**Kick-off: 1U rack console with built-in switch**

Server-room technicians still wheel a screen and keyboard from rack to rack. They need a rackmount LCD KVM console: screen, keyboard, pointing device and switch for eight servers in one rack unit, pulled out when needed and pushed away afterwards. We plan 3,000 a year.

**Rack.** EIA-310, one unit (44.45 mm). Clear opening 450 mm; holes 465.1 mm apart across and 31.75 mm up. Posts stand 650 to 800 mm apart. The case may reach 700 mm behind the rack's face. Nothing may stand more than 50 mm in front, or the door won't shut. Mass up to 15 kg. The console must come out from the front with a screwdriver while the servers run on.

**Use.** Picture at least 17 inches, 1280 x 1024. Letter keys at the usual 19 mm spacing. In use the picture leans back at least 10 degrees from upright and stays at whatever angle it is left. Raising it takes no more than 60 N. It must not touch the equipment above, whose fronts are flush with the rack's face. Hands may lean on the keyboard with 100 N. Put away, the console stays shut against a 100 N pull, yet one finger frees it with under 15 N.

**Connections, all at the rear.** Each server arrives on one 15-pin video plug that also carries USB. We also need sockets for a second monitor, a USB or PS/2 keyboard and mouse, and a further switch. Mains is 100 to 240 V through an IEC 60320 C14 inlet, under 30 W. All metal that can be touched is earthed.

**Surroundings.** Dry server room, 0 to 40 C.

**Who makes it.** We are a rack-equipment maker with sheet-metal, welding, machining and coating shops and an assembly line. Outside firms offer castings, mouldings, extrusions, pressings, rubber, springs, circuit boards and catalogue parts.

The designer's answer:

**What one rack unit leaves**

The height decides most of this design. The ears are 43.6 mm high and the body 42 mm. From the bottom up I need a floor, a keyboard, a gap, a screen and its electronics.

The width is almost as tight. The body is 448 mm wide in a 450 mm opening, and the slides come out of that.

The load cases are a drawer fully out with 100 N on the keys, a screen held level by its hinges, and a 100 N pull on the latched handle.

**One drawer with the screen as its lid**

Screen and keyboard could ride on two drawers, one above the other. With slides 27 mm high, two pairs need 54 mm, more than the unit has. So there is one drawer, and the screen is its lid.

Closed, the key tops are at 16.4 mm and the lid's face is at 17.3 mm, which leaves 0.9 mm. Two rubber bumpers land on the tray's walls, so the lid doesn't rest on the keys. The 11 mm panel ends at 30.5 mm. The scaler board hangs from the lid's back with 1.8 mm between it and the panel, and a rib across the back stiffens the sheet against a pressing hand.

**The switch stays in the rack**

If the switch travelled with the drawer, eight server cables would have to follow it. I fix it in a box at the rear instead, so only three cables and an earth wire cross to the drawer. Mains also stays in the box, behind a partition. The moving harness carries 12 V and 5 V.

From the front, the depth divides into drawer to 408 mm, a folding cable arm to 476 mm, and electronics to 606 mm. Eight server sockets at 35.2 mm pitch fill most of the rear wall. The monitor output follows in the same row, and the input from a further switch sits above it. USB and PS/2 are stacked in the same way beside them.

**How far the drawer must come out**

The hinge axis lies 373 mm behind the rack's face. A two-member slide 499 mm long that keeps 236.5 mm of overlap travels only 262.5 mm, so the hinge would stay inside the rack. Three members give two such stages, 525 mm in all.

A slide that ended at the box's front would be 422 mm long. With the same overlap it would travel 2 x 185.5 = 371 mm, and the hinge would stop at the rack's face. The slides therefore run on into the box. A 6.35 mm aluminium strip packs each one off its side channel, which makes room for the box's wall and the rear support rail outside it.

At full stroke the axis is 152 mm in front of the face. With the lid at its 110 degree stop, the handle reaches back 147 mm and, as drawn, clears the face by 5 mm.

**Holding the screen at any angle**

A prop holds only at its own notches. A gas spring needs room beside the panel, which fills 396 mm of a 402 mm lid. I use friction.

The lid is estimated at 4.25 kg, so level it needs 4.25 x 9.81 x 0.187 = 7.8 N m. In each hinge, disc springs squeeze a steel post between two greased bronze washers: 2 x 0.10 x 3,650 N x 7.5 mm = 5.5 N m, or 11 N m for the pair. Raising the lid takes (11 + 7.8) / 0.407 m = 46 N at the handle. More friction would hold more surely but lift harder.

Post, arm and keyed washer are 4.76 mm structural steel, and the shafts are toughened alloy steel. At 110 degrees the arms land on 12.7 mm steel blocks beside the posts.

**Shut in the rack, and out again**

A 5 mm stainless pin leaves the lid's right end and enters a hole in the rack ear. It holds lid and drawer together. A 30 degree ramp on the ear pushes it back when the drawer closes. The spring gives about 4 N at rest and 6 N with the pin drawn back.

Rear rails slide between the channels' flanges with 0.5 mm of play up and down. One pair covers posts 605 to 745 mm apart. A second pair, 145 mm longer and not drawn yet, covers 750 to 890 mm. In between, the short pair is drawn up to 5 mm further and still keeps 84 mm in the channels. With the plugs out and the four front screws undone, the console draws forward off its rails.

**Sheet steel at 3,000 a year**

That number doesn't justify press tools for some twenty sheet pieces. They are laser cut, bent and powder coated, except for the galvanised cable links and latch guide, which need no coat. Most share one 1.21 mm steel and one 1.2 mm inside radius; the channels are 1.52 mm and the ears 1.9 mm. The process asks for holes clear of bends, reliefs at corners and masked threads. Flush screws suit the tight gaps, and clinched nuts give the thin sheet its threads.

Hinge plates are laser cut flat, then reamed or tapped in jigs. Shafts, latch pin and cable posts are turned. The release is moulded acetal, the touchpad's frame moulded ABS, and the port and menu keys pressed silicone. The handle is bent aluminium bar.

**Bought parts**

I buy the slides (35 kg a pair, with a lock that holds the drawer out), the 19 inch panel, scaler, keyboard, touchpad, 25 W supply, sockets, disc springs and fasteners. The 19 inch panel leaves under half a millimetre to the bezel's side, so nothing wider fits.

**Order of assembly**

Weld, clinch and coat first. Build the lid with its panel and harness end, then stack and set the hinges. Screw the lid's posts to the tray and fit the cowl. Add the slides with their channels, then keyboard, touchpad and deck. Fill the rear box and screw it to the channels. Fit the cable arm, and tie the harness with the drawer right out. Close the cover, test earth and ports, and push in the rear rails.

**Check against the brief**

- Rack unit, opening and holes: met, 43.6 mm high in 44.45, body 448 mm wide in 450, slots on the standard holes.
- Posts 650 to 800 mm apart: met, with two pairs of rails, once the longer is in the model.
- Depth behind the face: met, 611 mm of 700 to the socket ends.
- In front of the face: met, 38 mm of 50, with 29 mm for fingers behind the handle.
- Mass: met by estimate, 13.4 kg of 15; to be weighed.
- Removal from the front: met, once the cables are unplugged at the rear.
- Picture: met, 19 inches, 1280 x 1024.
- Letter keys: met at 19 mm. The function row is narrower, at 16.8 mm.
- Lean: met, up to 20 degrees where 10 are asked.
- Staying put: 11 N m against 7.8 N m; to be tested as the washers wear.
- Raising force: 46 N calculated, 60 N allowed; to be tested.
- Clear of equipment above: met by 73 mm at 10 degrees. At full lean only 5 mm is left, which one degree of error at the stops would use up. The stop blocks must land sooner (108 degrees would leave 18 mm), then be tested. Equipment with handles of its own may limit the lean.
- 100 N on the keyboard: even the whole console's mass plus the hands is under 24 kg on 35 kg slides. But such ratings are for a spread load, and hands bear on the front, so the moment at full stroke must be worked out with the slides' maker. Sag at full stroke is to be tested.
- 100 N pull when shut: the pin's neck sees about 80 MPa, and annealed 303 stainless yields at about 190. The lid's thin side and the one-sided hold are to be tested.
- Release under 15 N: 6 N of spring plus friction; to be tested.
- Server and extra sockets, C14 inlet: met, with ten 15-pin, two USB and two PS/2 sockets, and a 100 to 240 V supply.
- Power: met by estimate, 21 W against 30 W; to be measured.
- 0 to 40 C without a fan: the open lid sheds 16 W at about 16 / (0.3 m² x 8 W/m²K) = 7 K above the room, or 47 C at worst; to be compared with the panel's limit and tested. The lid shut with its screen lit runs hotter, and is still to be calculated.
- Earthing: box, cover, tray and lid have studs, and toothed screws bond the channels. Deck, cowl and bezel rely on plain screws in bare countersinks, and the handle and rear rails have no bond yet. All these need toothed screws or washers, and every piece is to be tested.

The weak spots are the hinge setting, which needs a torque check on every unit, and the lid's back near its two front corners. The lifting force passes a bend relief at each, which I end in a 4 mm round to spare the corner; the stress left there needs a calculation before release.

design.py (build123d, millimetres) builds the pieces and their assembly, and ends with product, the parts list, where each made piece names the folder of its shop programs. Its other words: bodies: what moves as one, the first standing still; joins: how the copies of a body hold; joints: a tree, each at 0 in the pose drawn; after: joints that move first; holds_by: the pair that keeps a setting, or hand, or load; stops: copies that meet at the end of a range; loops: pins that close a linkage; followers: pushed along until they touch; springs: their two ends; cables: drawn only; order: each copy with the way it comes from, and how far; show: about six seconds of the product at work; stands: false if it is held, hung or bolted down; mounted: what a wall, door or bench holds; comes_out: pulls right out; limbs: a latch, tab or flap that bends as part of its piece; carries: the load of its use; yearly: how many are made in a year; spec: the ratings, loads, sizes and flows of such a product; tools: tool points with their payload. Part 1 of 3:

FILE: design.py
"""1U rack console: a drawer with a 19 inch screen and a keyboard, and an 8-port KVM switch behind it."""
from itertools import accumulate, pairwise
from math import acos, degrees, radians, tan

from build123d import *


# Chassis pieces share one origin, under the middle of the ears' faces, with the drawer home and the lid shut.
X, Y, Z = Vector(1, 0, 0), Vector(0, 1, 0), Vector(0, 0, 1)
SIDES = (1, -1)


def seats(way, points):
    """Places for fasteners: each on the face that its head bears on, with z along the way out of the work."""
    return [Plane(origin=p, z_dir=way).location for p in points]


def side_seats(x, points, way=1):
    """Seats at (y, z) on the right side, and then the same on the left."""
    return [seat for s in SIDES for seat in seats(X * s * way, [(s * x, y, z) for y, z in points])]


# Sheet gauges, their inside bend radii, and holes
T, T_CHANNEL, T_EAR, T_HINGE, T_STOP = 1.21, 1.52, 1.9, 4.76, 12.7
RADIUS = {T: 1.2, T_CHANNEL: 1.5, T_EAR: 2}
BEND = T + RADIUS[T]
T_FILM, T_BOARD = 0.25, 1.6
CLINCH_HOLE, CLINCH_M4_HOLE, STUD_HOLE, GROMMET_HOLE, GROMMET_MOUTH = 4.2, 5.4, 4, 11, 6
GAP = 0.2

# Frame: EIA-310, one unit
PANEL_W, PANEL_H, RACK_HOLES, RACK_PITCH = 482.6, 43.6, 465.1, 31.75
HALF, DEPTH, BOTTOM, TOP = 224, 606, 0.8, 42.8
EAR_X, EAR_LEG = 214, 24
RAMP_L, RAMP = 7.5, 30  # the latch's strike, in the ear's bend
WING_X, WING_Y = 211.5, 20.5
COVER_X, COVER_Y = 199.7, 410

# Ball slides, 27 x 12.7, on 1/4 inch strips
SLIDE_Z, SLIDE_Y, SLIDE_L, SLIDE_W, STAGE, SPACER = 20, 26, 499, 12.7, 262.5, 6.35
WALL_X = HALF - T_CHANNEL - SPACER - SLIDE_W
CHANNEL_Y, WALL_Y = (76, 264, 366), (44, 214, 355)
CHANNEL_SCREWS = side_seats(HALF, [(y, SLIDE_Z) for y in CHANNEL_Y])
WALL_SCREWS = side_seats(WALL_X - T, [(y, SLIDE_Z) for y in WALL_Y], -1)

# Rear rails, pushed right in: posts 605 to 745 apart
# For deeper racks, to 890, a second pair is packed that differs only in being 145 longer, and is not drawn
RAIL_X, RAIL_Y, RAIL_END, RAIL_TRAVEL = 221.8, CHANNEL_Y[-1] + 11, T_EAR + 605, 140

# Rear box
BOX_X, BOX_Y, BOX_Z = 219.5, 448, BOTTOM + T_CHANNEL  # the rear rails slide between its walls and the channels
BOX_FLOOR, REAR = BOX_Z + T, DEPTH - T
PARTITION_Y = 476
BOX_SCREWS = seats(-Z, [(s * 212.5, y, BOTTOM) for s in SIDES for y in (460, 590)])
COVER_SCREWS = seats(Y, [(x, DEPTH, 36.5) for x in (-176, 0, 176)])
SUPPLY_AT = (80, 479, BOX_FLOOR)
SUPPLY_SCREWS = seats(-Z, [(SUPPLY_AT[0] + x, SUPPLY_AT[1] + 25.5, BOX_Z) for x in (11.5, 66.5)])
SWITCH_Z, STACK = BOX_Z + 4, 16
UPPER_Z = SWITCH_Z + T_BOARD + STACK
SWITCH_BOARD = [(-210, REAR - 0.3), (-210, 533), (-201, 533), (-201, 510), (70, 510), (70, 533), (141, 533), (141, REAR - 0.3)]
UPPER_BOARD = (71, 141, 563, REAR - 0.3)  # left, right, front, rear
FLOAT_HOLE = 3.5  # the jack screws place these two boards
SWITCH_HOLES = [(-195, 515), (-70, 515), (60, 515), (136.5, 550), (-175.4, 578), (-34.6, 578)]
STACK_HOLES = [(75.5, 578), (136.5, 578)]
PORT_PITCH, CONSOLE_X, JACK_PITCH, SOCKET_RISE = 35.2, 88.6, 25, 6.3  # DE-15
PORT_X = [CONSOLE_X - PORT_PITCH * (8 - i) for i in range(8)]
USB_X, USB_RISE, PS2_RISE = (114, 131.3), 3.6, 6.5
SOCKETS = [Pos(x, REAR, z + T_BOARD + SOCKET_RISE) for x, z in [*[(x, SWITCH_Z) for x in (*PORT_X, CONSOLE_X)], (CONSOLE_X, UPPER_Z)]]
JACK_SCREWS = seats(Y, [p.position + (s * JACK_PITCH / 2, T, 0) for p in SOCKETS for s in SIDES])
USB_SOCKETS = [Pos(x, REAR, SWITCH_Z + T_BOARD + USB_RISE) for x in USB_X]
PS2_SOCKETS = [Pos(x, REAR, UPPER_Z + T_BOARD + PS2_RISE) for x in USB_X]
INLET, INLET_HOLE = Pos(195.7, DEPTH, 22.5), (20.2, 27.6)
ROCKER, ROCKER_HOLE = Pos(167.6, DEPTH, 22.5), (8.2, 19.2)
SNAP_PLAY = 0.3  # leaves room for the powder coat
EARTH, = seats(Y, [(149.4, DEPTH, 24)])
BOX_STUDS, TRAY_STUD = [Pos(x, 560, BOX_Z) for x in (172, 158)], Pos(-115, 396, BOTTOM)  # the inlet's earth has the first to itself
COVER_STUD, LID_STUD = seats(-Z, [(160, 548, TOP), (-70, 366, TOP)])

# Tray and deck
FRONT, TRAY_REAR, FLOOR, WALL_TOP, WALL_FRONT, CAP_TOP = 1.5, 407.2, BOTTOM + T, 40.3, 21.5, 8
DECK_X, DECK_Z, DECK_REAR = WALL_X - T - 2 * GAP, 14.3, 359
DECK_SCREWS = seats(-Y, [(x, FRONT, 6.8) for x in (-167.5, 0, 167.5)])
FOOT_SCREWS = seats(-Z, [(s * 100, DECK_REAR + 7, BOTTOM) for s in SIDES])
COWL_SCREWS = seats(Y, [(x, TRAY_REAR + T, 30) for x in (-110, 0, 110)])
STAND_Z = BOTTOM + 6
KEY, KEYS_X, KEYS_Y, ARROWS_X, ARROWS_Y, KEYS_REAR, PAD_X = 19, 170.5, 132.5, 55.6, 126, 244.5, 114.5
KEYBOARD_HOLES = [(s * 180, y) for s in SIDES for y in (140, 235)]
KEYBOARD_RESTS = [(x, y) for x in (-90, 0, 90) for y in (155, 215)]  # standoffs under the keys
TOUCH_AT, TOUCH_W, TOUCH_L, BUTTON_L = (-47.5, 65.5), 80.6, 70.6, 21
TOUCH_HOLES = [(s * 49, y) for s in SIDES for y in (-28, 28)]
OVERLAY_Y, DISPLAY_AT, DISPLAY = (304, 354), (-160, 327), (14, 11)
PORT_KEY, PORT_KEY_PITCH, PORT_KEYS_AT = (11, 4.5), 16, (-24.5, 336)
PORT_KEYS = [(PORT_KEYS_AT[0] + (i - 3.5) * PORT_KEY_PITCH, PORT_KEYS_AT[1]) for i in range(8)]
PORT_LAMPS = [(x + s * 4, y + 9) for x, y in PORT_KEYS for s in (-1, 1)]
KEY_PROUD, KEY_STOP, TACT_ROOM, TACT_H = 0.9, 0.7, (8.6, 5.8), 1.5  # port and menu keys click at 0.45 and land on their boards at 0.7
LOCK_LAMPS, LAMP_HOLE = [(112.5 + 15 * i, 270) for i in range(3)], 3.4
DECK_BOARD = [(-180, 354), (-180, 296), (100, 296), (100, 262), (160, 262), (160, 354)]
DECK_HOLES = [(-175, 349), (-175, 301), *[(x, 324) for x in (-80, -40, 0, 40)], (155, 349), (155, 267)]
TRAY_HOLES = KEYBOARD_HOLES + [(TOUCH_AT[0] + x, TOUCH_AT[1] + y) for x, y in TOUCH_HOLES] + DECK_HOLES

# Friction hinges
AXIS_Y, AXIS_Z, OPEN, FULL_OPEN = 373, 30, 107, 110
SHAFT_D, SHAFT_FLATS, SHAFT_L, SHAFT_THREAD, JOURNAL_END = 8, 6.4, 42, 15, 13.5
SHAFT_HEAD, SHAFT_KEY, KEY_PLAY = (14, 2.5), (10, 8.2, 4.5), 0.1  # the key under the head: across, over its flats, long
HUB_R, STOP_L, T_WASHER, T_SPRINGS, T_NUT = 11, 14, 2.66, 9.5, 6.8
HINGE_STACK = list(accumulate([T_HINGE, T_WASHER, T_HINGE, T_WASHER, T_HINGE, T_SPRINGS, T_NUT]))
POST_X, POST_Y = WALL_X - T - T_STOP, (AXIS_Y - 10.5, TRAY_REAR - 3.5)
ARM_X = POST_X + HINGE_STACK[1]
COWL_X, COWL_Y, COWL_STRIP = 132.5, 357, 392
HINGES = side_seats(ARM_X, [(AXIS_Y, AXIS_Z)])
POST_SCREWS = side_seats(WALL_X, [(369, 10), (397, 10), (397, 32)])

# Lid
FACE, STRIP = 17.3, -0.7
NOTCH_Y, TONGUE_X, TONGUE_Y = 349, 131, 384.5
WINDOW, LCD_Y = (378, 304), 183
LCD, LCD_Z = (396, 324, 11), FACE + T + 1
T_SHIM = 0.3  # beside the panel; the coat takes the rest of the gap
BRACKET_X = ARM_X + T_CHANNEL
BEZEL_X = BRACKET_X + T
LID_X = BEZEL_X + 0.3 + T
RELIEF_D = 4  # the round end of the bend relief behind each wing, where the handle's load enters the lid's side
RELIEF_X, RELIEF_Y = LID_X - BEND - (T + RELIEF_D) / 2, WING_Y + 0.75
VENT_Y, VENT_Z, VENT_PITCH, VENT_COUNT = 44, 36.3, 4, 68
ARM_Y, PANEL_Y, PANEL_Z = (276, 322.5, 341), (36, 330), LCD_Z + LCD[2] / 2
ARM_END, ARM_Z, ARM_HOLES = ARM_Y[0] - 6, LCD_Z + LCD[2] + 0.4, seats(X, [(ARM_X, y, VENT_Z) for y in ARM_Y])
SHELL_SCREWS = side_seats(LID_X, [(PANEL_Y[0], PANEL_Z), (ARM_Y[1], VENT_Z)])
PANEL_HOLES = side_seats(LCD[0] / 2, [(y - LCD_Y, LCD[2] / 2) for y in PANEL_Y])
PANEL_SCREWS, ARM_SCREWS = side_seats(BEZEL_X, [(PANEL_Y[1], PANEL_Z)]), side_seats(BEZEL_X, [(y, VENT_Z) for y in ARM_Y[::2]])
SCALER_AT, SCALER_Z = (-50, 280), TOP - 4
SCALER_HOLES = [(SCALER_AT[0] + 65 * s, SCALER_AT[1] + 25 * t) for s in SIDES for t in SIDES]
RIB_Y, RIB = 236, (380, 20, 9)
MENU_Y, MENU_PAD, MENU_KEY, MENU_KEY_PITCH, MENU_LAMPS = 364.5, (120, 36), 13, 20, [(46, 0), (46, 5)]
MENU_HOLES, MENU_Z = [(-53, 0), (53, 0), (0, 12.6)], FACE + 6
HANDLE_X, HANDLE_OUT, HANDLE_R, HANDLE_Z, HANDLE_BAR = 64, 33, 12, 28.5, (7.938, 19.05)
HANDLE_SCREWS = seats(Y, [(s * HANDLE_X, STRIP + T, HANDLE_Z) for s in SIDES])

# Latch
PIN_Y, PIN_Z, PIN_D, PIN_TIP, PIN_L, THROW = 12.5, 29, 5, 217, 70, 4.6
NOSE = 1.2  # a flat dome, which the ear's ramp pushes back
NECK_X, NECK_D, NECK_L = 186, 3.2, 3.6
GUIDE_X = (151, 198)
CLIP_D, T_CLIP, CLIP_GROOVE = 4, 0.7, 0.8  # DIN 6799
PIN_CLIP_X = GUIDE_X[0] - T_CLIP  # the clip stops the pin on its guide
RELEASE_X, RELEASE_Z, RELEASE_SLOT = 180, 28.3, (12, 16.5)
GUIDE_SCREWS = seats(-Z, [(x, PIN_Y, FACE) for x in (160.5, 188.5)])
SPRING_L = NECK_X + 0.1 - GUIDE_X[0] - T_CHANNEL

# Cable arm
LINK_L, LINK_W, PIVOT_X, PIVOT_Y, POST_H, PIVOT_D = 320, 20, -170, (423, 458), 16, 5
T_WAVE, WAVE_GAP, TIE_X, TIE_Z, BUNDLE = 0.5, 0.8, (50, LINK_L - 30), 4.6, 7.6
LINK_END, LINK_H, T_EDGING, EDGING_GRIP = 8, 9, 0.8, 2.5
PIVOT_GROOVE = POST_H + T + WAVE_GAP + T_CLIP - CLIP_GROOVE
PIVOT_SCREWS = seats(-Z, [(PIVOT_X, PIVOT_Y[0], BOTTOM), (PIVOT_X, PIVOT_Y[1], BOX_Z)])

# The harness is clamped in box, tray and lid, and lies sideways into split grommets, plugs and all
CLAMP_REACH, CLAMP_R, T_CLAMP, CLAMP_RISE = 9, 5, 2, (20, 4, 4)
CLAMP_D, LID_CLAMP_D, T_BAND = 6, 5, 1.2  # the clips squeeze four cables in box and tray, and three in the lid
CLAMP_STANDS = [Location((-177, 489, BOX_Z), 180), Location((-165, 399, BOTTOM), 180), Location((-112, AXIS_Y - CLAMP_REACH, TOP), (180, 0, -90))]
CLAMPS = [stand * Pos(0, 0, rise) for stand, rise in zip(CLAMP_STANDS, CLAMP_RISE)]
BOX_EYE, TRAY_EYE, LID_EYE = ((clamp * Pos(CLAMP_REACH, 0, CLAMP_R)).position for clamp in CLAMPS)
BOX_GROMMET, = seats(Y, [(BOX_EYE.X, PARTITION_Y + T, BOX_EYE.Z)])
LID_GROMMET, = seats(-X, [(-TONGUE_X, AXIS_Y, AXIS_Z)])

OUT = 8
DRAWER = Pos(0, -OUT, 0)
LID = DRAWER * Pos(0, AXIS_Y, AXIS_Z) * Rot(-OPEN, 0, 0) * Pos(0, -AXIS_Y, -AXIS_Z)
PIVOT_SPAN = PIVOT_Y[1] - PIVOT_Y[0] + OUT
SPLAY = 90 - degrees(acos(PIVOT_SPAN / 2 / LINK_L))
FRONT_LINK = DRAWER * Pos(PIVOT_X, PIVOT_Y[0], FLOOR + POST_H + T) * Rot(0, 0, SPLAY) * Rot(180, 0, 0)
REAR_LINK = Pos(PIVOT_X, PIVOT_Y[1], BOX_FLOOR + POST_H) * Rot(0, 0, -SPLAY)
ELBOW = Pos((FRONT_LINK * Pos(LINK_L, 0, T)).position)

UP, DOWN = (Align.CENTER, Align.CENTER, Align.MIN), (Align.CENTER, Align.CENTER, Align.MAX)
CUT, FLIP = Mode.SUBTRACT, Rot(180, 0, 0)
FACING = Plane(origin=(0, 0, 0), x_dir=-X, z_dir=Y)  # the rear wall, seen from behind


# Features
def block(x, y, z, mode=Mode.ADD):
    """A box between three pairs of bounds."""
    with Locations((sum(x) / 2, sum(y) / 2, sum(z) / 2)):
        Box(*(abs(b - a) for a, b in (x, y, z)), mode=mode)


def rod(d, z0, z1, mode=Mode.ADD):
    with Locations((0, 0, (z0 + z1) / 2)):
        Cylinder(d / 2, abs(z1 - z0), mode=mode)


def prism(plane, size, r, z0, z1, points=((0, 0),), mode=Mode.ADD, taper=0):
    """Rounded rectangles at points of a plane, extruded from z0 to z1."""
    with BuildSketch(plane.offset(z0)) as outline:
        with Locations(*points):
            RectangleRounded(*size, r)
    extrude(outline.sketch, z1 - z0, taper=taper, mode=mode)


def fold(along, span, skin, t=T):
    """Bent sheet over a span of one axis. The metal lies left of the skin, a line in the other two coordinates."""
    corners, r = [Vector(p) for p in skin], RADIUS[t]
    left = [(b - a).normalized().rotate(Axis.Z, 90) for a, b in pairwise(corners)]
    mitres = [left[0], *[(m + n) / (1 + m.dot(n)) for m, n in pairwise(left)], left[-1]]
    plane = {"x": Plane.YZ.offset(span[0]), "y": Plane.XZ.offset(-span[1]), "z": Plane.XY.offset(span[0])}[along]
    back = [p + m * t for p, m in zip(corners, mitres)]
    with BuildPart() as sheet:
        with BuildSketch(plane):
            Polygon(*corners, *back[::-1], align=None)
        extrude(amount=span[1] - span[0], dir=plane.z_dir)
        for (m, n), pair in zip(pairwise(left), zip(corners[1:], back[1:])):
            for corner, radius in zip(pair if m.cross(n).Z > 0 else pair[::-1], (r + t, r)):
                fillet(sheet.edges().filter_by(Axis(plane.origin, plane.z_dir)).sort_by_distance(plane.from_local_coords(corner))[0], radius)
    add(sheet.part)


def holes(places, d, depth=6):
    with Locations(*places):
        Hole(d / 2, depth)


def grommet_seat(place, way):
    """A hole with a mouth to the sheet's edge, which lies up or down from it."""
    with BuildSketch(Plane(place.position, way, Plane(place).z_dir)) as seat:
        Circle(GROMMET_HOLE / 2)
        Rectangle(20, GROMMET_MOUTH, align=(Align.MIN, Align.CENTER))
    extrude(seat.sketch, -T, mode=CUT)


def countersinks(places, m):
    """Seats for small-head flush screws of thread m."""
    with Locations(*places):
        CounterSinkHole(m / 2 + 0.2, m / 2 + 1, 3, 90)


def at(points, z):
    return [(x, y, z) for x, y in points]


def keyed(d, flats, z0, z1, plane=Plane.XY, mode=Mode.ADD):
    """A round with two flats."""
    with BuildSketch(plane.offset(z0)) as section:
        Circle(d / 2)
        Rectangle(flats, d, mode=Mode.INTERSECT)
    extrude(section.sketch, z1 - z0, mode=mode)


def hexagon(flats, z0, z1, mode=Mode.ADD):
    with BuildSketch(Plane.XY.offset(z0)) as section:
        RegularPolygon(flats / 2, 6, major_radius=False)
    extrude(section.sketch, z1 - z0, mode=mode)


def dee(w, h, z0, z1, plane=FACING, mode=Mode.ADD):
    """The outline of a D-subminiature shell."""
    with BuildSketch(plane.offset(z0)) as outline:
        Trapezoid(w, h, 80, rotation=180)
        fillet(outline.vertices(), h / 4)
    extrude(outline.sketch, z1 - z0, mode=mode)


def turned(profile):
    """Revolves a profile of (radius, z) about z."""
    with BuildSketch(Plane.XZ) as section:
        Polygon(*profile, align=None)
    revolve(section.sketch, Axis.Z)


# Frame
def make_right_channel():
    with BuildPart() as p:
        fold("y", (T_EAR, DEPTH), [(206.5, BOTTOM), (HALF, BOTTOM), (HALF, TOP), (COVER_X + 0.6, TOP)], T_CHANNEL)
        block((0, LID_X + 1.8), (0, COVER_Y - 1), (TOP - 3, TOP), CUT)
        block((0, EAR_X), (0, WING_Y + 1), (TOP - 3, TOP), CUT)
        block((0, EAR_X), (0, T_EAR + 2), (BOTTOM, BOX_Z), CUT)
        fillet(p.edges().filter_by(Axis.Z).filter_by(lambda e: e.center().Y < 30 and e.center().X < 220), 0.8)
        countersinks(CHANNEL_SCREWS[:3], 4)
        countersinks(BOX_SCREWS[:2], 3)
    return p.part


def make_left_channel():
    return mirror(make_right_channel(), Plane.YZ)


def rack_flange(y):
    """Two slots on EIA-310's holes."""
    prism(FACING, (PANEL_W / 2 - HALF - 1, PANEL_H), 2, y, y + T_EAR, [(-(PANEL_W / 2 + HALF + 1) / 2, 0)])
    with BuildSketch(FACING.offset(y)) as slots:
        with Locations(*[(-RACK_HOLES / 2, s * RACK_PITCH / 2) for s in SIDES]):
            SlotOverall(10, 6.6)
    extrude(slots.sketch, T_EAR, mode=CUT)


def make_ear():
    """Symmetric about z = 0, so that one ear serves both sides."""
    neck = (TOP - BOTTOM) / 2 - T_CHANNEL - 0.25
    with BuildPart() as p:
        fold("z", (-neck, neck), [(EAR_X, EAR_LEG), (EAR_X, RAMP_L), (EAR_X + RAMP_L * tan(radians(RAMP)), 0), (HALF + 5, 0)], T_EAR)
        rack_flange(0)
        holes(seats(X, [(EAR_X, PIN_Y, s * (PIN_Z - PANEL_H / 2)) for s in SIDES]), PIN_D + 2, 3)
    return p.part


def make_rear_rail():
    """Bolts to a rear post."""
    half = (TOP - BOTTOM) / 2 - T_CHANNEL - 0.5
    with BuildPart() as p:
        fold("z", (-half, half), [(RAIL_X, RAIL_Y), (RAIL_X, RAIL_END), (HALF + 5, RAIL_END)], T_EAR)
        chamfer(p.edges().filter_by(Axis.X).group_by(Axis.Y)[0], 3)
        rack_flange(RAIL_END)
    return p.part


STRIP_Y, STRIP_H = (CHANNEL_Y[0] - 36, CHANNEL_Y[-1] + 8), 19.05


def make_slide_strip():
    """Packs a slide to its channel, and spreads the slide's roll along the web.."""
    with BuildPart() as p:
        block((0, SPACER), STRIP_Y, (-STRIP_H / 2, STRIP_H / 2))
        holes(seats(X, [(SPACER, y, 0) for y in CHANNEL_Y]), 4.5, SPACER)
    return p.part


def make_rear_box():
    with BuildPart() as p:
        fold("y", (BOX_Y, DEPTH - BEND), [(-BOX_X, 38), (-BOX_X, BOX_Z), (BOX_X, BOX_Z), (BOX_X, 38)])
        fold("x", (BEND - BOX_X, BOX_X - BEND), [(BOX_Y, BOX_Z), (DEPTH, BOX_Z), (DEPTH, TOP - T_CHANNEL - 0.1)])
        block((-BOX_X, BOX_X), (REAR, DEPTH), (BOX_Z + 4, TOP - T_CHANNEL - 0.1))
        for socket in SOCKETS:
            dee(20.4, 10.6, 0, T, Plane(socket * FACING.location), CUT)  # clears the shell of a DE-15 plug
        for place, size in [(INLET, INLET_HOLE), (ROCKER, ROCKER_HOLE), *[(usb, (15.2, 7.6)) for usb in USB_SOCKETS]]:
            prism(Plane(place * FACING.location), size, 0.6, -T, T, mode=CUT)
        holes(seats(Y, [s.position for s in PS2_SOCKETS]), 11.5, 2)
        holes(JACK_SCREWS, 3.5, 2)
        holes([EARTH], CLINCH_M4_HOLE)
        holes(BOX_STUDS, STUD_HOLE)
        holes(BOX_SCREWS + at(SWITCH_HOLES + STACK_HOLES, BOX_Z) + CLAMP_STANDS[:1], CLINCH_HOLE)
        countersinks(COVER_SCREWS + SUPPLY_SCREWS + PIVOT_SCREWS[1:], 3)
    return p.part


def make_partition():
    """Shuts the electronics off from the cable arm."""
    with BuildPart() as p:
        fold("x", (-201.5, 201.5), [(PARTITION_Y - 12, BOX_FLOOR), (PARTITION_Y + T, BOX_FLOOR), (PARTITION_Y + T, TOP - T)])
        for s in SIDES:
            for z in ((22, 30), (35, TOP)):
                block((s * (COVER_X - BEND - 1), s * HALF), (BOX_Y, DEPTH), z, CUT)
        grommet_seat(BOX_GROMMET, Z)
    return p.part

def make_cover():
    with BuildPart() as p:
        fold("y", (COVER_Y + BEND, REAR - BEND), [(COVER_X, 24), (COVER_X, TOP), (-COVER_X, TOP), (-COVER_X, 24)])
        fold("x", (BEND - COVER_X, COVER_X - BEND), [(REAR, 31.5), (REAR, TOP), (COVER_Y, TOP), (COVER_Y, 34)])
        for x, z in (((68, 142), 38.6), ((142, 171.9), 33), ((182, HALF), 37)):  # room for sockets, rocker and inlet
            block(x, (REAR - 32, DEPTH), (0, z), CUT)
        for s in SIDES:  # L-slots for the partition's tongues
            block((s * (COVER_X - 3), s * HALF), (PARTITION_Y + 4, PARTITION_Y + 8), (0, 35.6), CUT)
            block((s * (COVER_X - 3), s * HALF), (PARTITION_Y - 1, PARTITION_Y + 8), (29.4, 35.6), CUT)
        holes(COVER_SCREWS, CLINCH_HOLE, 3)
        holes([COVER_STUD], STUD_HOLE, 2)
    return p.part


# Drawer
def make_tray():
    flat, lip = WALL_X - BEND, FRONT + T
    with BuildPart() as p:
        wall = [(WALL_X, BOTTOM), (WALL_X, WALL_TOP - T), (WING_X + 0.5, WALL_TOP - T)]
        fold("y", (lip + BEND + GAP, TRAY_REAR - BEND), [*[(-x, z) for x, z in wall[::-1]], *wall])
        for y, z in ((WALL_FRONT + T, DECK_Z - T), (WALL_FRONT + CAP_TOP + GAP, WALL_TOP - BEND - 0.8)):  # the walls run on under their caps
            block((-HALF, HALF), (0, y), (z, TOP), CUT)
        fold("x", (1 - flat, flat - 1), [(lip, DECK_Z - BEND - 0.3), (lip, BOTTOM), (KEYS_Y, BOTTOM)])
        fold("x", (PIVOT_X + 32, flat), [(DECK_REAR, BOTTOM), (TRAY_REAR, BOTTOM), (TRAY_REAR, 39)])
        prism(Plane.XY, (40, 40), 5, BOTTOM, FLOOR, [(PIVOT_X + 9, PIVOT_Y[0] - 10)])  # tongue under the cable arm and the harness's slack
        holes(DECK_SCREWS + COWL_SCREWS + at(TRAY_HOLES + KEYBOARD_RESTS, BOTTOM) + CLAMP_STANDS[1:2], CLINCH_HOLE, 3)
        holes([TRAY_STUD], STUD_HOLE)
        countersinks(WALL_SCREWS + POST_SCREWS, 4)
        countersinks(FOOT_SCREWS + PIVOT_SCREWS[:1], 3)
    return p.part


def make_wall_cap():
    """Lies on the stepped front of a tray wall, which takes the load of the lid's bumper. Symmetric about x = 0."""
    half = (WING_X + 0.5 - WALL_X + T) / 2
    with BuildPart() as p:
        fold("x", (-half, half), [(WALL_FRONT + CAP_TOP, WALL_TOP), (WALL_FRONT, WALL_TOP), (WALL_FRONT, DECK_Z), (FRONT, DECK_Z), (FRONT, BOTTOM)])
    return p.part


def make_deck():
    foot = FLOOR + 0.35  # its sides stand in the tray's bends
    with BuildPart() as p:
        fold("y", (FRONT + BEND + 1, COWL_Y - BEND - 2), [(DECK_X, foot), (DECK_X, DECK_Z), (-DECK_X, DECK_Z), (-DECK_X, foot)])
        fold("x", (BEND - DECK_X, DECK_X - BEND), [(COWL_Y - BEND - 2, DECK_Z), (FRONT, DECK_Z), (FRONT, BOTTOM)])
        block((-DECK_X, DECK_X), (FRONT, FRONT + T), (BOTTOM, DECK_Z - BEND - 1.5))
        fold("x", (3 - TONGUE_X, TONGUE_X - 3), [(DECK_REAR + 13, FLOOR + T), (DECK_REAR, FLOOR + T), (DECK_REAR, DECK_Z), (KEYS_REAR, DECK_Z)])
        for s in SIDES:  # the fronts of the hinge covers
            fold("x", sorted((s * COWL_X, s * POST_X)), [(AXIS_Y - 6.5, TOP - 0.8), (COWL_Y, 31), (COWL_Y, DECK_Z), (KEYS_REAR, DECK_Z)])
        with BuildSketch(Plane.XY.offset(DECK_Z)) as windows:
            left, right, rear = -KEYS_X - 0.5, KEYS_X + 0.5, KEYS_REAR + 0.5
            Polygon((left, rear), (left, KEYS_Y - 0.5), (ARROWS_X - 0.5, KEYS_Y - 0.5), (ARROWS_X - 0.5, ARROWS_Y - 0.5),
                    (right, ARROWS_Y - 0.5), (right, rear), align=None)
            fillet(windows.vertices(), 1)
            with Locations(TOUCH_AT):
                RectangleRounded(TOUCH_W + 0.8, TOUCH_L + 0.8, 2.9)
            with Locations(*LOCK_LAMPS):
                Circle(LAMP_HOLE / 2)
        extrude(amount=-T, mode=CUT)
        port_windows(DECK_Z - T, DECK_Z)
        countersinks(DECK_SCREWS, 3)
        holes(FOOT_SCREWS, CLINCH_HOLE, 3)
    return p.part


def port_windows(z0, z1):
    prism(Plane.XY, (PORT_KEY[0] + 0.8, PORT_KEY[1] + 0.8), 1.4, z0, z1, PORT_KEYS, CUT)
    prism(Plane.XY, DISPLAY, 1, z0, z1, [DISPLAY_AT], CUT)
    holes(at(PORT_LAMPS, z1), LAMP_HOLE, 2)


def make_port_overlay():
    with BuildPart() as p:
        prism(Plane.XY, (2 * (DECK_X - BEND), OVERLAY_Y[1] - OVERLAY_Y[0]), 2, 0, T_FILM, [(0, sum(OVERLAY_Y) / 2)])
        port_windows(0, T_FILM)
    return p.part


def make_display_film():
    """Shuts the display's window from below."""
    with BuildPart() as p:
        prism(Plane.XY, (DISPLAY[0] + 8, DISPLAY[1] + 8), 2, 0, T_FILM)
    return p.part


def make_label():
    with BuildPart() as p:
        prism(Plane.XY, (128, 70), 6, 0, 0.1)
    return p.part


def keypad(count, pitch, key, r, width, height):
    """Silicone keys on a frame that stands on a board; each key reaches down at full width, with its switch in a recess."""
    keys = [((i - (count - 1) / 2) * pitch, 0) for i in range(count)]
    with BuildPart() as p:
        prism(Plane.XY, (count * pitch + 1.6, width), 2, 0, height)
        prism(Plane.XY, (pitch - 1.6, width - 2.8), 1, 0, height - 0.7, keys, CUT)
        prism(Plane.XY, key, r, KEY_STOP, height + T + T_FILM + KEY_PROUD, keys)
        prism(Plane.XY, TACT_ROOM, 0.6, 0, TACT_H + GAP, keys, CUT)
    return p.part


def make_port_keypad():
    return keypad(len(PORT_KEYS), PORT_KEY_PITCH, PORT_KEY, 1, 11.6, DECK_Z - T - STAND_Z - T_BOARD)


def make_menu_keypad():
    return keypad(4, MENU_KEY_PITCH, (MENU_KEY, MENU_KEY), MENU_KEY / 2 - 0.1, 18, MENU_Z - FACE - T)


TOUCH_H = DECK_Z - T - STAND_Z - T_BOARD  # from the touchpad's board to the deck
TOUCH_WELL, TOUCH_FACE, TOUCH_ROOT = (TOUCH_W - 6, TOUCH_L - BUTTON_L - 3), 2.6, BUTTON_L - TOUCH_L / 2
TOUCH_MID, TOUCH_SWITCHES = (0, TOUCH_ROOT + TOUCH_WELL[1] / 2), [(s * TOUCH_W / 4, 7 - TOUCH_L / 2) for s in SIDES]
BUTTON_HINGE, BUTTON_GAP, SLIT = -TOUCH_L / 2 - 12, 0.2, 0.8
WELL_FRONT = TOUCH_ROOT + SLIT  # the buttons are parted from it under their rear edges, and from each other all the way
TOUCH_RIM = (TOUCH_W + 9, BUTTON_HINGE - 3, TOUCH_L / 2 + 3)  # wide, front, rear


def touch_well():
    """The sunk room over the pad, with sloping sides; its front wall ends lower, under the buttons' edge."""
    top = TOUCH_H + 1.5
    with BuildPart(mode=Mode.PRIVATE) as p:
        with BuildSketch(Plane.XY.offset(top)):
            with Locations(TOUCH_MID):
                Rectangle(*TOUCH_WELL)
        extrude(amount=TOUCH_FACE + 0.1 - top, taper=35)
        block((2.5 - TOUCH_WELL[0] / 2, TOUCH_WELL[0] / 2 - 2.5), (TOUCH_ROOT, TOUCH_ROOT + 3), (TOUCH_H - 1.2, top))
    return p.part


def make_touchpad_frame():
    """Stands on the touchpad's board. Each button hangs on two thin arms from a rim under the deck, and clicks at about 1 N in its middle."""
    top, low, (wide, front, rear) = TOUCH_H + 1.5, TOUCH_H - 1.5, TOUCH_RIM
    body, middle = (TOUCH_W, TOUCH_L / 2 - WELL_FRONT), [(0, (TOUCH_L / 2 + WELL_FRONT) / 2)]
    with BuildPart() as p:
        prism(Plane.XY, (wide, rear - front), 2.5, TOUCH_H, low, [(0, (front + rear) / 2)], taper=1)
        prism(Plane.XY, (TOUCH_W + 1.4, WELL_FRONT - BUTTON_HINGE), 1, low, TOUCH_H, [(0, (WELL_FRONT + BUTTON_HINGE) / 2)], CUT)
        prism(Plane.XY, (TOUCH_W, TOUCH_L), 2.5, TOUCH_H, top, taper=1)
        prism(Plane.XY, body, 2.5, low, 0, middle, taper=1)
        prism(Plane.XY, (body[0] - 3.2, body[1] - 3.2), 1, 0, TOUCH_FACE + 0.1, middle, CUT, taper=1)
        add(touch_well(), mode=CUT)
        block((-TOUCH_W, TOUCH_W), (TOUCH_ROOT, WELL_FRONT), (TOUCH_H, top), CUT)
        block((-SLIT / 2, SLIT / 2), (-TOUCH_L, TOUCH_ROOT), (TOUCH_H, top), CUT)
        for x, y in TOUCH_SWITCHES:  # arms, pip, and a foot on the tray's floor
            for s in SIDES:
                block((x + s * 10.5, x + s * 13.5), (BUTTON_HINGE, 2 - TOUCH_L / 2), (TOUCH_H - 1, TOUCH_H))
            with Locations((x, y)):
                rod(1.6, 2 + BUTTON_GAP, TOUCH_H)
            prism(Plane.XY, (16, 1.4), 0.5, low, FLOOR + GAP - STAND_Z - T_BOARD, [(x, front + 1.5)], taper=0.5)
    return p.part


def make_cowl():
    """The top behind the lid, with a finger over each hinge."""
    with BuildPart() as p:
        fold("x", (-LID_X, LID_X), [(TRAY_REAR + T, 24), (TRAY_REAR + T, TOP), (COWL_STRIP, TOP)])
        for s in SIDES:
            block((s * COWL_X, s * POST_X), (AXIS_Y - 5.5, COWL_STRIP), (TOP - T, TOP))
        countersinks(COWL_SCREWS, 3)
    return p.part


def make_link():
    """Half of the cable arm. The ties go through a wall, since the two webs pass close over each other.."""
    with BuildPart() as p:
        fold("x", (-LINK_END, LINK_L + LINK_END), [(-LINK_W / 2, LINK_H), (-LINK_W / 2, 0), (LINK_W / 2, 0), (LINK_W / 2, LINK_H)])
        block((-LINK_END, 70), (LINK_W / 2 - BEND - 0.5, LINK_W), (0, LINK_H), CUT)  # where the cables come in
        holes([(0, 0), (LINK_L, 0)], PIVOT_D + 0.2)
        holes(seats(-Y, [(x, -LINK_W / 2, TIE_Z) for x in TIE_X]), 3.2, 2)
    return p.part


def groove_top(z):
    """The end of a pivot: a groove for a DIN 6799 clip that starts at z."""
    r = PIVOT_D / 2
    return [(r, z), (CLIP_D / 2, z), (CLIP_D / 2, z + CLIP_GROOVE), (r, z + CLIP_GROOVE), (r, z + 1.8), (r - 0.3, z + 2.1), (0, z + 2.1)]


def make_pivot_post():
    with BuildPart() as p:
        turned([(0, 0), (4.2, 0), (4.5, 0.3), (4.5, POST_H), (PIVOT_D / 2, POST_H), *groove_top(PIVOT_GROOVE)])
        rod(3, 0, 7, CUT)
    return p.part


# Hinges
def make_hinge_arm():
    """A keyed hub and a bar that passes over the LCD panel."""
    low, high, back = AXIS_Z - HUB_R, AXIS_Z + HUB_R, TOP - T - 0.1
    with BuildPart() as p:
        with BuildSketch(Plane.YZ.offset(ARM_X)) as outline:
            Polygon((AXIS_Y, low), (AXIS_Y, high), (AXIS_Y - STOP_L, high), (NOTCH_Y, back), (ARM_END, back), (ARM_END, ARM_Z),
                    (NOTCH_Y + 2, ARM_Z), (NOTCH_Y + 14, low), align=None)
            fillet(outline.vertices().sort_by_distance((NOTCH_Y + 2, ARM_Z))[0], 10)
            with Locations((AXIS_Y, AXIS_Z)):
                Circle(HUB_R)
        extrude(amount=-T_HINGE)
        keyed(SHAFT_KEY[0] + 2 * KEY_PLAY, SHAFT_KEY[1] + KEY_PLAY, -T_HINGE, 0, Plane(HINGES[0]), CUT)
        holes(ARM_HOLES, 3)
    return p.part


def make_right_bracket():
    """Packs the arm to the bezel's side; its leg runs along the bezel's notch."""
    sheet, leg, end = (ARM_X, BRACKET_X), NOTCH_Y + 2 * GAP, AXIS_Y - 8
    with BuildPart() as p:
        fold("z", (AXIS_Z - HUB_R, AXIS_Z - 2), [(150, leg), (BRACKET_X, leg), (BRACKET_X, end)], T_CHANNEL)
        block(sheet, (leg + 5, end), (AXIS_Z - 2, ARM_Z))
        block(sheet, (ARM_END, end), (ARM_Z, AXIS_Z + HUB_R - 0.5))
        holes(ARM_HOLES, 3.4)
    return p.part


def make_left_bracket():
    return mirror(make_right_bracket(), Plane.YZ)


def make_hinge_post():
    """Flat, and screwed to the tray's wall, which takes the lid's moment in its own plane. The lid stands on its foot for fitting.."""
    with BuildPart() as p:
        block((POST_X - T_HINGE, POST_X), POST_Y, (FLOOR + 0.3, TOP - T - GAP))
        fillet(p.edges().filter_by(Axis.X).group_by(Axis.Z)[-1].sort_by(Axis.Y)[0], 11.5)
        holes(HINGES[:1], SHAFT_D + 0.1, 15)
        holes(POST_SCREWS[:3], 4, 20)
    return p.part


def make_stop_block():
    """Welded to the post along its top and toe, it fills the gap to the tray's wall. The arm's back lands flat on its slanted face.."""
    (front, rear), foot, toe = POST_Y, FLOOR + 1.5, AXIS_Z - HUB_R - 2.5
    top, root = (Vector(-s, HUB_R).rotate(Axis.Z, -FULL_OPEN) + (AXIS_Y, AXIS_Z) for s in (STOP_L, 0))
    with BuildPart() as p:
        with BuildSketch(Plane.YZ.offset(POST_X)):
            Polygon((front, foot), (rear, foot), (rear, top.Y), top, root, (AXIS_Y + 4, toe), (front, toe), align=None)
            with Locations((AXIS_Y, AXIS_Z)):
                Circle(HUB_R + 1, mode=CUT)
        extrude(amount=T_STOP)
        holes(POST_SCREWS[:3], 4.5, 20)
    return p.part


def make_hinge_shaft():
    """From the head: a key for the arm, a round journal for the post, and flats for the keyed washer; the end is M8."""
    r, (key_d, key_flats, key_l), (head_d, head) = SHAFT_D / 2, SHAFT_KEY, SHAFT_HEAD
    with BuildPart() as p:
        keyed(SHAFT_D, SHAFT_FLATS, -SHAFT_L, -JOURNAL_END)
        with Locations((0, 0, -SHAFT_L)):
            Cone(r - 0.8, r - 0.8 + SHAFT_L, SHAFT_L, align=UP, mode=Mode.INTERSECT)
        rod(SHAFT_D, -JOURNAL_END, -key_l)
        keyed(key_d, key_flats, -key_l, 0)
        turned([(0, 0), (head_d / 2, 0), (head_d / 2, head - 0.5), (head_d / 2 - 0.5, head), (0, head)])
    return p.part


def ring(d, bore, h):
    with BuildPart() as p:
        rod(d, 0, h)
        rod(bore, 0, h, CUT)
    return p.part


def make_friction_washer():
    return ring(20, SHAFT_D + 0.2, T_WASHER)


def make_keyed_washer():
    with BuildPart() as p:
        rod(20, 0, T_HINGE)
        keyed(SHAFT_D + 2 * KEY_PLAY, SHAFT_FLATS + KEY_PLAY, 0, T_HINGE, mode=CUT)
    return p.part


# Lid
def make_bezel():
    deep, flat = TOP - T - GAP, BEZEL_X - BEND
    with BuildPart() as p:  # the right half, mirrored
        fold("y", (WING_Y + 1.5, NOTCH_Y - BEND), [(0, FACE), (BEZEL_X, FACE), (BEZEL_X, deep - 0.2)])
        block((BRACKET_X, BEZEL_X), (WING_Y, VENT_Y - 4), (30, TOP), CUT)  # room to bend the wing
        vents = [(VENT_Y + VENT_PITCH * (3 + 8 * i), VENT_Z) for i in range(7)]
        prism(Plane.YZ, (7 * VENT_PITCH - 1, 3), 1, BRACKET_X, BEZEL_X, vents, CUT)  # behind the shell's vents
        fold("y", (STRIP + T + GAP, WING_Y - BEND), [(0, FACE), (WING_X, FACE), (WING_X, deep - 0.7)])
        fold("z", (FACE + BEND + 1.5, deep - 0.7), [(WING_X, PIN_Y), (WING_X, WING_Y), (LID_X + 0.5, WING_Y)])
        block((WING_X - T, WING_X), (STRIP + 3, WING_Y - BEND - 1), (PIN_Z, TOP - T))  # carries the lid's back, over the bumper
        block((0, flat), (PIN_Y, LCD_Y), (FACE, FACE + T))
        fold("x", (COWL_X + 0.5, POST_X), [(LCD_Y, FACE), (NOTCH_Y, FACE), (NOTCH_Y, deep)])
        fold("x", (0, TONGUE_X - T - GAP), [(LCD_Y, FACE), (TONGUE_Y, FACE), (TONGUE_Y, deep)])
        holes(SHELL_SCREWS[:2], 3.4)
        countersinks(PANEL_SCREWS[:1] + ARM_SCREWS[:2], 3)
        mirror(about=Plane.YZ)
        prism(Plane.XY, WINDOW, 0.6, FACE, FACE + T, [(0, LCD_Y)], CUT)
        menu_windows(Plane.XY.shift_origin((0, MENU_Y, 0)), FACE, FACE + T)
        holes([(x, MENU_Y + y, FACE) for x, y in MENU_HOLES], CLINCH_HOLE, 2)
        holes(seats(X, [(WING_X, PIN_Y, PIN_Z)]), PIN_D + 0.3, 2)
        countersinks(GUIDE_SCREWS, 3)
    return p.part


def menu_windows(plane, z0, z1):
    with BuildSketch(plane.offset(z0)) as windows:
        with GridLocations(MENU_KEY_PITCH, 0, 4, 1):
            Circle(MENU_KEY / 2 + 0.4)
        SlotCenterPoint(Vector(MENU_LAMPS[0]) / 2 + Vector(MENU_LAMPS[1]) / 2, MENU_LAMPS[1], 3.6)
    extrude(windows.sketch, z1 - z0, mode=CUT)


def make_menu_overlay():
    with BuildPart() as p:
        prism(Plane.XY, MENU_PAD, 3, 0, T_FILM)
        menu_windows(Plane.XY, 0, T_FILM)
    return p.part


def make_shell():
    """The lid's back, which turns down into the drawer's front strip."""
    with BuildPart() as p:
        fold("x", (-WING_X, WING_X), [(WING_Y, TOP), (STRIP, TOP), (STRIP, BOTTOM + 0.5)])
        block((BEND - LID_X, LID_X - BEND), (PIN_Y, LCD_Y), (TOP - T, TOP))
        for x, y in ((LID_X, (WING_Y + 1.5, NOTCH_Y)), (TONGUE_X, (NOTCH_Y + 2, TONGUE_Y))):
            fold("y", y, [(x, FACE + 0.5), (x, TOP), (-x, TOP), (-x, FACE + 0.5)])
        block((BEND - TONGUE_X, TONGUE_X - BEND), (LCD_Y, TONGUE_Y), (TOP - T, TOP))
        for s in SIDES:
            block((s * RELIEF_X, s * LID_X), (WING_Y, WING_Y + 1.5), (TOP - T, TOP), CUT)
            holes([(s * RELIEF_X, RELIEF_Y, TOP)], RELIEF_D, 2)
        prism(FACING, RELEASE_SLOT, 1, STRIP, STRIP + T, [(-RELEASE_X, RELEASE_Z)], CUT)
        holes(side_seats(LID_X, [(VENT_Y + VENT_PITCH * i, VENT_Z) for i in range(VENT_COUNT)]), 2, 2)
        holes(HANDLE_SCREWS, 4.5, 2)
        grommet_seat(LID_GROMMET, -Z)
        holes(at(SCALER_HOLES, TOP) + CLAMP_STANDS[2:], CLINCH_HOLE, 2)
        holes([LID_STUD], STUD_HOLE, 2)
        countersinks(SHELL_SCREWS, 3)
    return p.part

def make_rib():
    """Spot welded across the lid's back, so that a hand can't press the scaler on to the panel.."""
    (length, width, depth), z = RIB, TOP - T
    with BuildPart() as p:
        fold("x", (-length / 2, length / 2), [(RIB_Y + s * width / 2, z - drop) for s, drop in ((1, depth), (1, 0), (-1, 0), (-1, depth))])
    return p.part


def make_gasket():
    with BuildPart() as p:
        prism(Plane.XY, (WINDOW[0] + 12, WINDOW[1] + 12), 2, 0, 1.5)
        prism(Plane.XY, (WINDOW[0] + 2, WINDOW[1] + 2), 1, 0, 1.5, mode=CUT)
    return p.part


def make_handle():
    with BuildPart() as p:
        with BuildLine():
            FilletPolyline((-HANDLE_X, 0), (-HANDLE_X, -HANDLE_OUT), (HANDLE_X, -HANDLE_OUT), (HANDLE_X, 0), radius=HANDLE_R)
        with BuildSketch(Plane.XZ):
            with Locations((-HANDLE_X, 0)):
                RectangleRounded(*HANDLE_BAR, 3)
        sweep()
        holes(seats(Y, [(s * HANDLE_X, 0, 0) for s in SIDES]), 4, 10)
    return p.part


def make_latch_guide():
    """The pin runs in its inner leg and in the bezel's wing."""
    with BuildPart() as p:
        (left, right), foot = GUIDE_X, FACE + T
        fold("y", (PIN_Y - 7.5, PIN_Y + 7.5), [(left, PIN_Z + 7), (left, foot), (right, foot), (right, PIN_Z + 7)], T_CHANNEL)
        for x, play in zip(GUIDE_X, (0.3, 1.2)):
            holes(seats(X, [(x, PIN_Y, PIN_Z)]), PIN_D + play, 2)
        holes(GUIDE_SCREWS, CLINCH_HOLE, 4)
    return p.part


def make_latch_pin():
    """Its domed nose, at z = 0, rides up the ear's ramp."""
    r, neck = PIN_D / 2, NECK_X - PIN_TIP
    with BuildPart() as p:
        with BuildSketch(Plane.XZ):
            with BuildLine():
                Polyline((r, -NOSE), (r, neck + NECK_L), (NECK_D / 2, neck + NECK_L), (NECK_D / 2, neck), (r, neck),
                         (r, 0.4 - PIN_L), (r - 0.4, -PIN_L), (0, -PIN_L), (0, 0))
                TangentArc((0, 0), (r, -NOSE), tangent=(1, 0))
            make_face()
        revolve(axis=Axis.Z)
        with Locations((0, 0, PIN_CLIP_X - PIN_TIP)):
            rod(PIN_D, 0, CLIP_GROOVE, CUT)
            rod(CLIP_D, 0, CLIP_GROOVE)
    return p.part


FORK_X, FORK_Y, FORK_Z = NECK_X + NECK_L / 2 - RELEASE_X, PIN_Z - RELEASE_Z, STRIP + T + GAP - PIN_Y  # the pin's neck, in the release


def fork_gap():
    with BuildSketch(Plane.YZ) as gap:
        with Locations((FORK_Y, FORK_Z)):
            Circle(NECK_D / 2 + 0.05)
            SlotOverall(14, NECK_D - 0.6, rotation=90)
    return gap.sketch


def make_release():
    """A thumb rib on a plate that slides behind the front strip; its fork snaps on the pin's neck. z points out of the strip."""
    rib, middle = (RELEASE_SLOT[0] - THROW - 0.6, RELEASE_SLOT[1] - 0.6), [(THROW / 2 - GAP, 0)]
    with BuildPart() as p:
        prism(Plane.XY, (24, 19), 1.5, 0, -1.6, [(1.5, 0)], taper=1)
        prism(Plane.XY, (NECK_L - 0.1, 8), 0.4, -1.6, FORK_Z - 4, [(FORK_X, FORK_Y)], taper=0.5)
        fillet(p.faces().filter_by_position(Axis.Z, -1.7, -1.5)[0].inner_wires()[0].edges(), 0.5)
        prism(Plane.XY, rib, 1, 0, 4, middle, taper=1)
        prism(Plane.XY, (rib[0] - 3.2, rib[1] - 3.2), 0.5, -1.6, 2.4, middle, CUT, taper=1)
        extrude(fork_gap(), FORK_X + 2, mode=CUT)
    return p.part


def make_latch_spring():
    return ring(6.8, 5.6, SPRING_L)


# Circuit boards, bare
DE15_LEGS = (3.2, [(s * JACK_PITCH / 2, 11.29) for s in SIDES])  # hole, and places from the middle of the socket's face
USB_LEGS = (2.3, [(s * 6.57, 8.89) for s in SIDES])
PS2_LEGS = (1.8, [(0, 4.7), (6.4, 5.5), (-6.4, 5.5)])


def board(outline, screws, *sockets, hole=3.2):
    with BuildPart() as p:
        with BuildSketch():
            Polygon(*outline, align=None)
        extrude(amount=T_BOARD, dir=Z)
        holes(screws, hole)
        for (d, legs), places in sockets:
            holes([(x + dx, REAR - dy) for x in places for dx, dy in legs], d)
    return p.part


def corners(left, right, front, rear):
    return [(left, front), (right, front), (right, rear), (left, rear)]


MENU_BOARD = corners(-58, 58, -15, 16.6)


def make_switch_board():
    return board(SWITCH_BOARD, SWITCH_HOLES + STACK_HOLES, (DE15_LEGS, [*PORT_X, CONSOLE_X]), (USB_LEGS, USB_X), hole=FLOAT_HOLE)


def make_upper_board():
    return board(corners(*UPPER_BOARD), STACK_HOLES, (DE15_LEGS, [CONSOLE_X]), (PS2_LEGS, USB_X), hole=FLOAT_HOLE)


def make_deck_board():
    return board(DECK_BOARD, DECK_HOLES)


def make_menu_board():
    """It lies face down, turned about x."""
    return board([(x, -y) for x, y in MENU_BOARD], [(x, -y) for x, y in MENU_HOLES])


# Bought units, by their outsides: keys, rocker and the slides' balls, locks and stop tabs are drawn solid
def slide_outline(member, play, y0, y1, mode=Mode.ADD):
    """The outline of a slide member with its two ball tracks: x from the tray wall, z from the middle."""
    x0, x1, half, track = [(0, 6.5, 6, (4, 6)), (2.8, 9.8, 10.3, (6, 8)), (4, SLIDE_W, 13.5, (6, 8))][member]
    block((x0 - play, x1 + play), (y0, y1), (-half - play, half + play), mode)
    if member < 2:
        block((track[0] - play, track[1] + play), (y0, y1), (-half - 1.5 - play, half + 1.5 + play), mode)


def make_inner_rail():
    with BuildPart() as p:
        slide_outline(0, 0, 0, SLIDE_L)
        block((2.6, 7), (0, SLIDE_L - 3), (-4.5, 4.5), CUT)
        holes(seats(X, [(0, y - SLIDE_Y, 0) for y in WALL_Y]), 4, 3)
    return p.part


def make_middle_rail():
    with BuildPart() as p:
        slide_outline(1, 0, 0, SLIDE_L)
        slide_outline(0, 0.05, 0, SLIDE_L, CUT)
        block((8.2, 10), (0, SLIDE_L - 3), (-4, 4), CUT)
        block((8.2, 10), (0, SLIDE_L), (-2.4, 2.4), CUT)  # passes the screws' tips
        block((4, 7), (0, SLIDE_L - STAGE - 3), (-3.5, 3.5))
    return p.part


def make_outer_rail():
    with BuildPart() as p:
        slide_outline(2, 0, 0, SLIDE_L + 3)
        slide_outline(1, 0.05, 0, SLIDE_L, CUT)
        block((8.4, 10), (0, SLIDE_L - STAGE - 3), (-3.5, 3.5))
        block((1, 4), (SLIDE_L, SLIDE_L + 3), (-6, 6))
        holes(seats(X, [(SLIDE_W, y - SLIDE_Y, 0) for y in CHANNEL_Y]), 4, 5)
    return p.part


def key_row(x, y, depth, widths):
    edges = list(accumulate(widths, initial=x))
    return [((a + b) / 2, y + depth / 2, b - a, depth) for a, b in pairwise(edges)]


def make_keyboard():
    rows = [[1] * 4 + [4.9] + [1] * 3, [2.4] + [1] * 10 + [2.6], [1.9] + [1] * 11 + [2.1], [1.65] + [1] * 12 + [1.35], [1.15] + [1] * 12 + [1.85]]
    keys = [key for i, row in enumerate(rows) for key in key_row(-KEYS_X, KEYS_Y + i * KEY, KEY, [w * KEY for w in row])]
    keys += key_row(-KEYS_X, KEYS_Y + 5 * KEY, KEYS_REAR - KEYS_Y - 5 * KEY, [(KEYS_X + PAD_X) / 17] * 17)
    w, d = (PAD_X - ARROWS_X) / 3, (KEYS_Y + KEY - ARROWS_Y) / 2
    keys += key_row(ARROWS_X, ARROWS_Y, d, [w] * 3) + key_row(ARROWS_X + w, ARROWS_Y + d, d, [w])
    w, d = (KEYS_X - PAD_X) / 3, (KEYS_REAR - ARROWS_Y) / 6
    keys += [key for i in range(6) for key in key_row(PAD_X, ARROWS_Y + i * d, d, [w] * 3 if i else [w, 2 * w])]
    base = DECK_Z - T - 0.3 - STAND_Z
    with BuildPart() as p:
        block((-185, 185), (ARROWS_Y - 3, KEYS_REAR + 3), (0, T_BOARD))
        block((-174, 174), (ARROWS_Y - 3, KEYS_REAR + 3), (0, base))
        with BuildSketch(Plane.XY.offset(base)):
            for x, y, w, d in keys:
                with Locations((x, y)):
                    Rectangle(w - 0.8, d - 0.8)
        extrude(amount=3.6, taper=28)
        holes(KEYBOARD_HOLES, 3.4)
    return p.part


def make_touchpad():
    with BuildPart() as p:
        block((-53, 53), (-38, 40), (-T_BOARD, 0))
        block((-36.5, 36.5), (WELL_FRONT + 1.8, TOUCH_L / 2 - 3), (0, TOUCH_FACE))
        with Locations(*[(29, TOUCH_ROOT + 6 + 3.5 * i, TOUCH_FACE) for i in range(11)]):
            Box(9, 0.8, 0.2, align=UP)  # scroll strip
        with Locations(*TOUCH_SWITCHES):
            Box(5, 5, 2, align=UP)
        holes(TOUCH_HOLES, 3.4)
    return p.part


def make_lcd():
    with BuildPart() as p:
        Box(*LCD, align=UP)
        holes(PANEL_HOLES, 3, 5)
    return p.part


def make_scaler():
    with BuildPart() as p:
        Box(140, 60, T_BOARD, align=DOWN)
        Box(120, 56, 6.5, align=DOWN)
        holes([(x - SCALER_AT[0], y - SCALER_AT[1]) for x, y in SCALER_HOLES], 3.4)
    return p.part


def make_supply():
    with BuildPart() as p:
        block((0, 78), (0, 51), (0, 28))
        block((78, 90), (5, 46), (4, 17))  # terminals from the front: L, N, earth, -, +
        holes([s.position - SUPPLY_AT for s in SUPPLY_SCREWS], 3, 6)
    return p.part


def barbs(hole):
    """Two catches behind the rear wall and its coat."""
    for s in SIDES:
        block((s * (hole[0] / 2 - 1), s * (hole[0] / 2 + 0.4)), (-T - 2.5, -T - GAP), (-3, 3))


def make_inlet():
    """IEC 60320 C14, upright."""
    with BuildPart() as p:
        prism(FACING, (23, 31), 2, 0, 2.5)
        prism(FACING, [size - SNAP_PLAY for size in INLET_HOLE], 0.6, -17.5, 0)
        barbs(INLET_HOLE)
        with BuildSketch(FACING.offset(2.5)):
            Polygon((8.15, 12.125), (-3.5, 12.125), (-8.15, 7.475), (-8.15, -7.475), (-3.5, -12.125), (8.15, -12.125), align=None)
        extrude(amount=-18, mode=CUT)
        for x, z, tip in ((-2, 7, -3.5), (-2, -7, -3.5), (2, 0, -0.5)):
            block((x - 2, x + 2), (-25, tip), (z - 1, z + 1))
    return p.part


def make_rocker():
    with BuildPart() as p:
        prism(FACING, (10.5, 21), 1, 0, 2)
        prism(FACING, [size - SNAP_PLAY for size in ROCKER_HOLE], 0.6, -12, 0)
        barbs(ROCKER_HOLE)
        with BuildSketch(Plane.YZ):
            Polygon((2, -8), (5, -8), (3, 0), (2.6, 8), (2, 8), align=None)
        extrude(amount=3, both=True)
        for z in (-4, 4):
            block((-2.4, 2.4), (-18, -12), (z - 0.4, z + 0.4))
    return p.part


def make_socket():
    """DE-15 female, right-angled, with two 4-40 threads."""
    with BuildPart() as p:
        block((-15.4, 15.4), (-15.2, 0), (-SOCKET_RISE, SOCKET_RISE))
        dee(17.2, 7.9, 0, 6)
        dee(15.8, 6.7, 0, 6, mode=CUT)
        holes(seats(Y, [(s * JACK_PITCH / 2, 0, 0) for s in SIDES]), 2.84, 6)
    return p.part
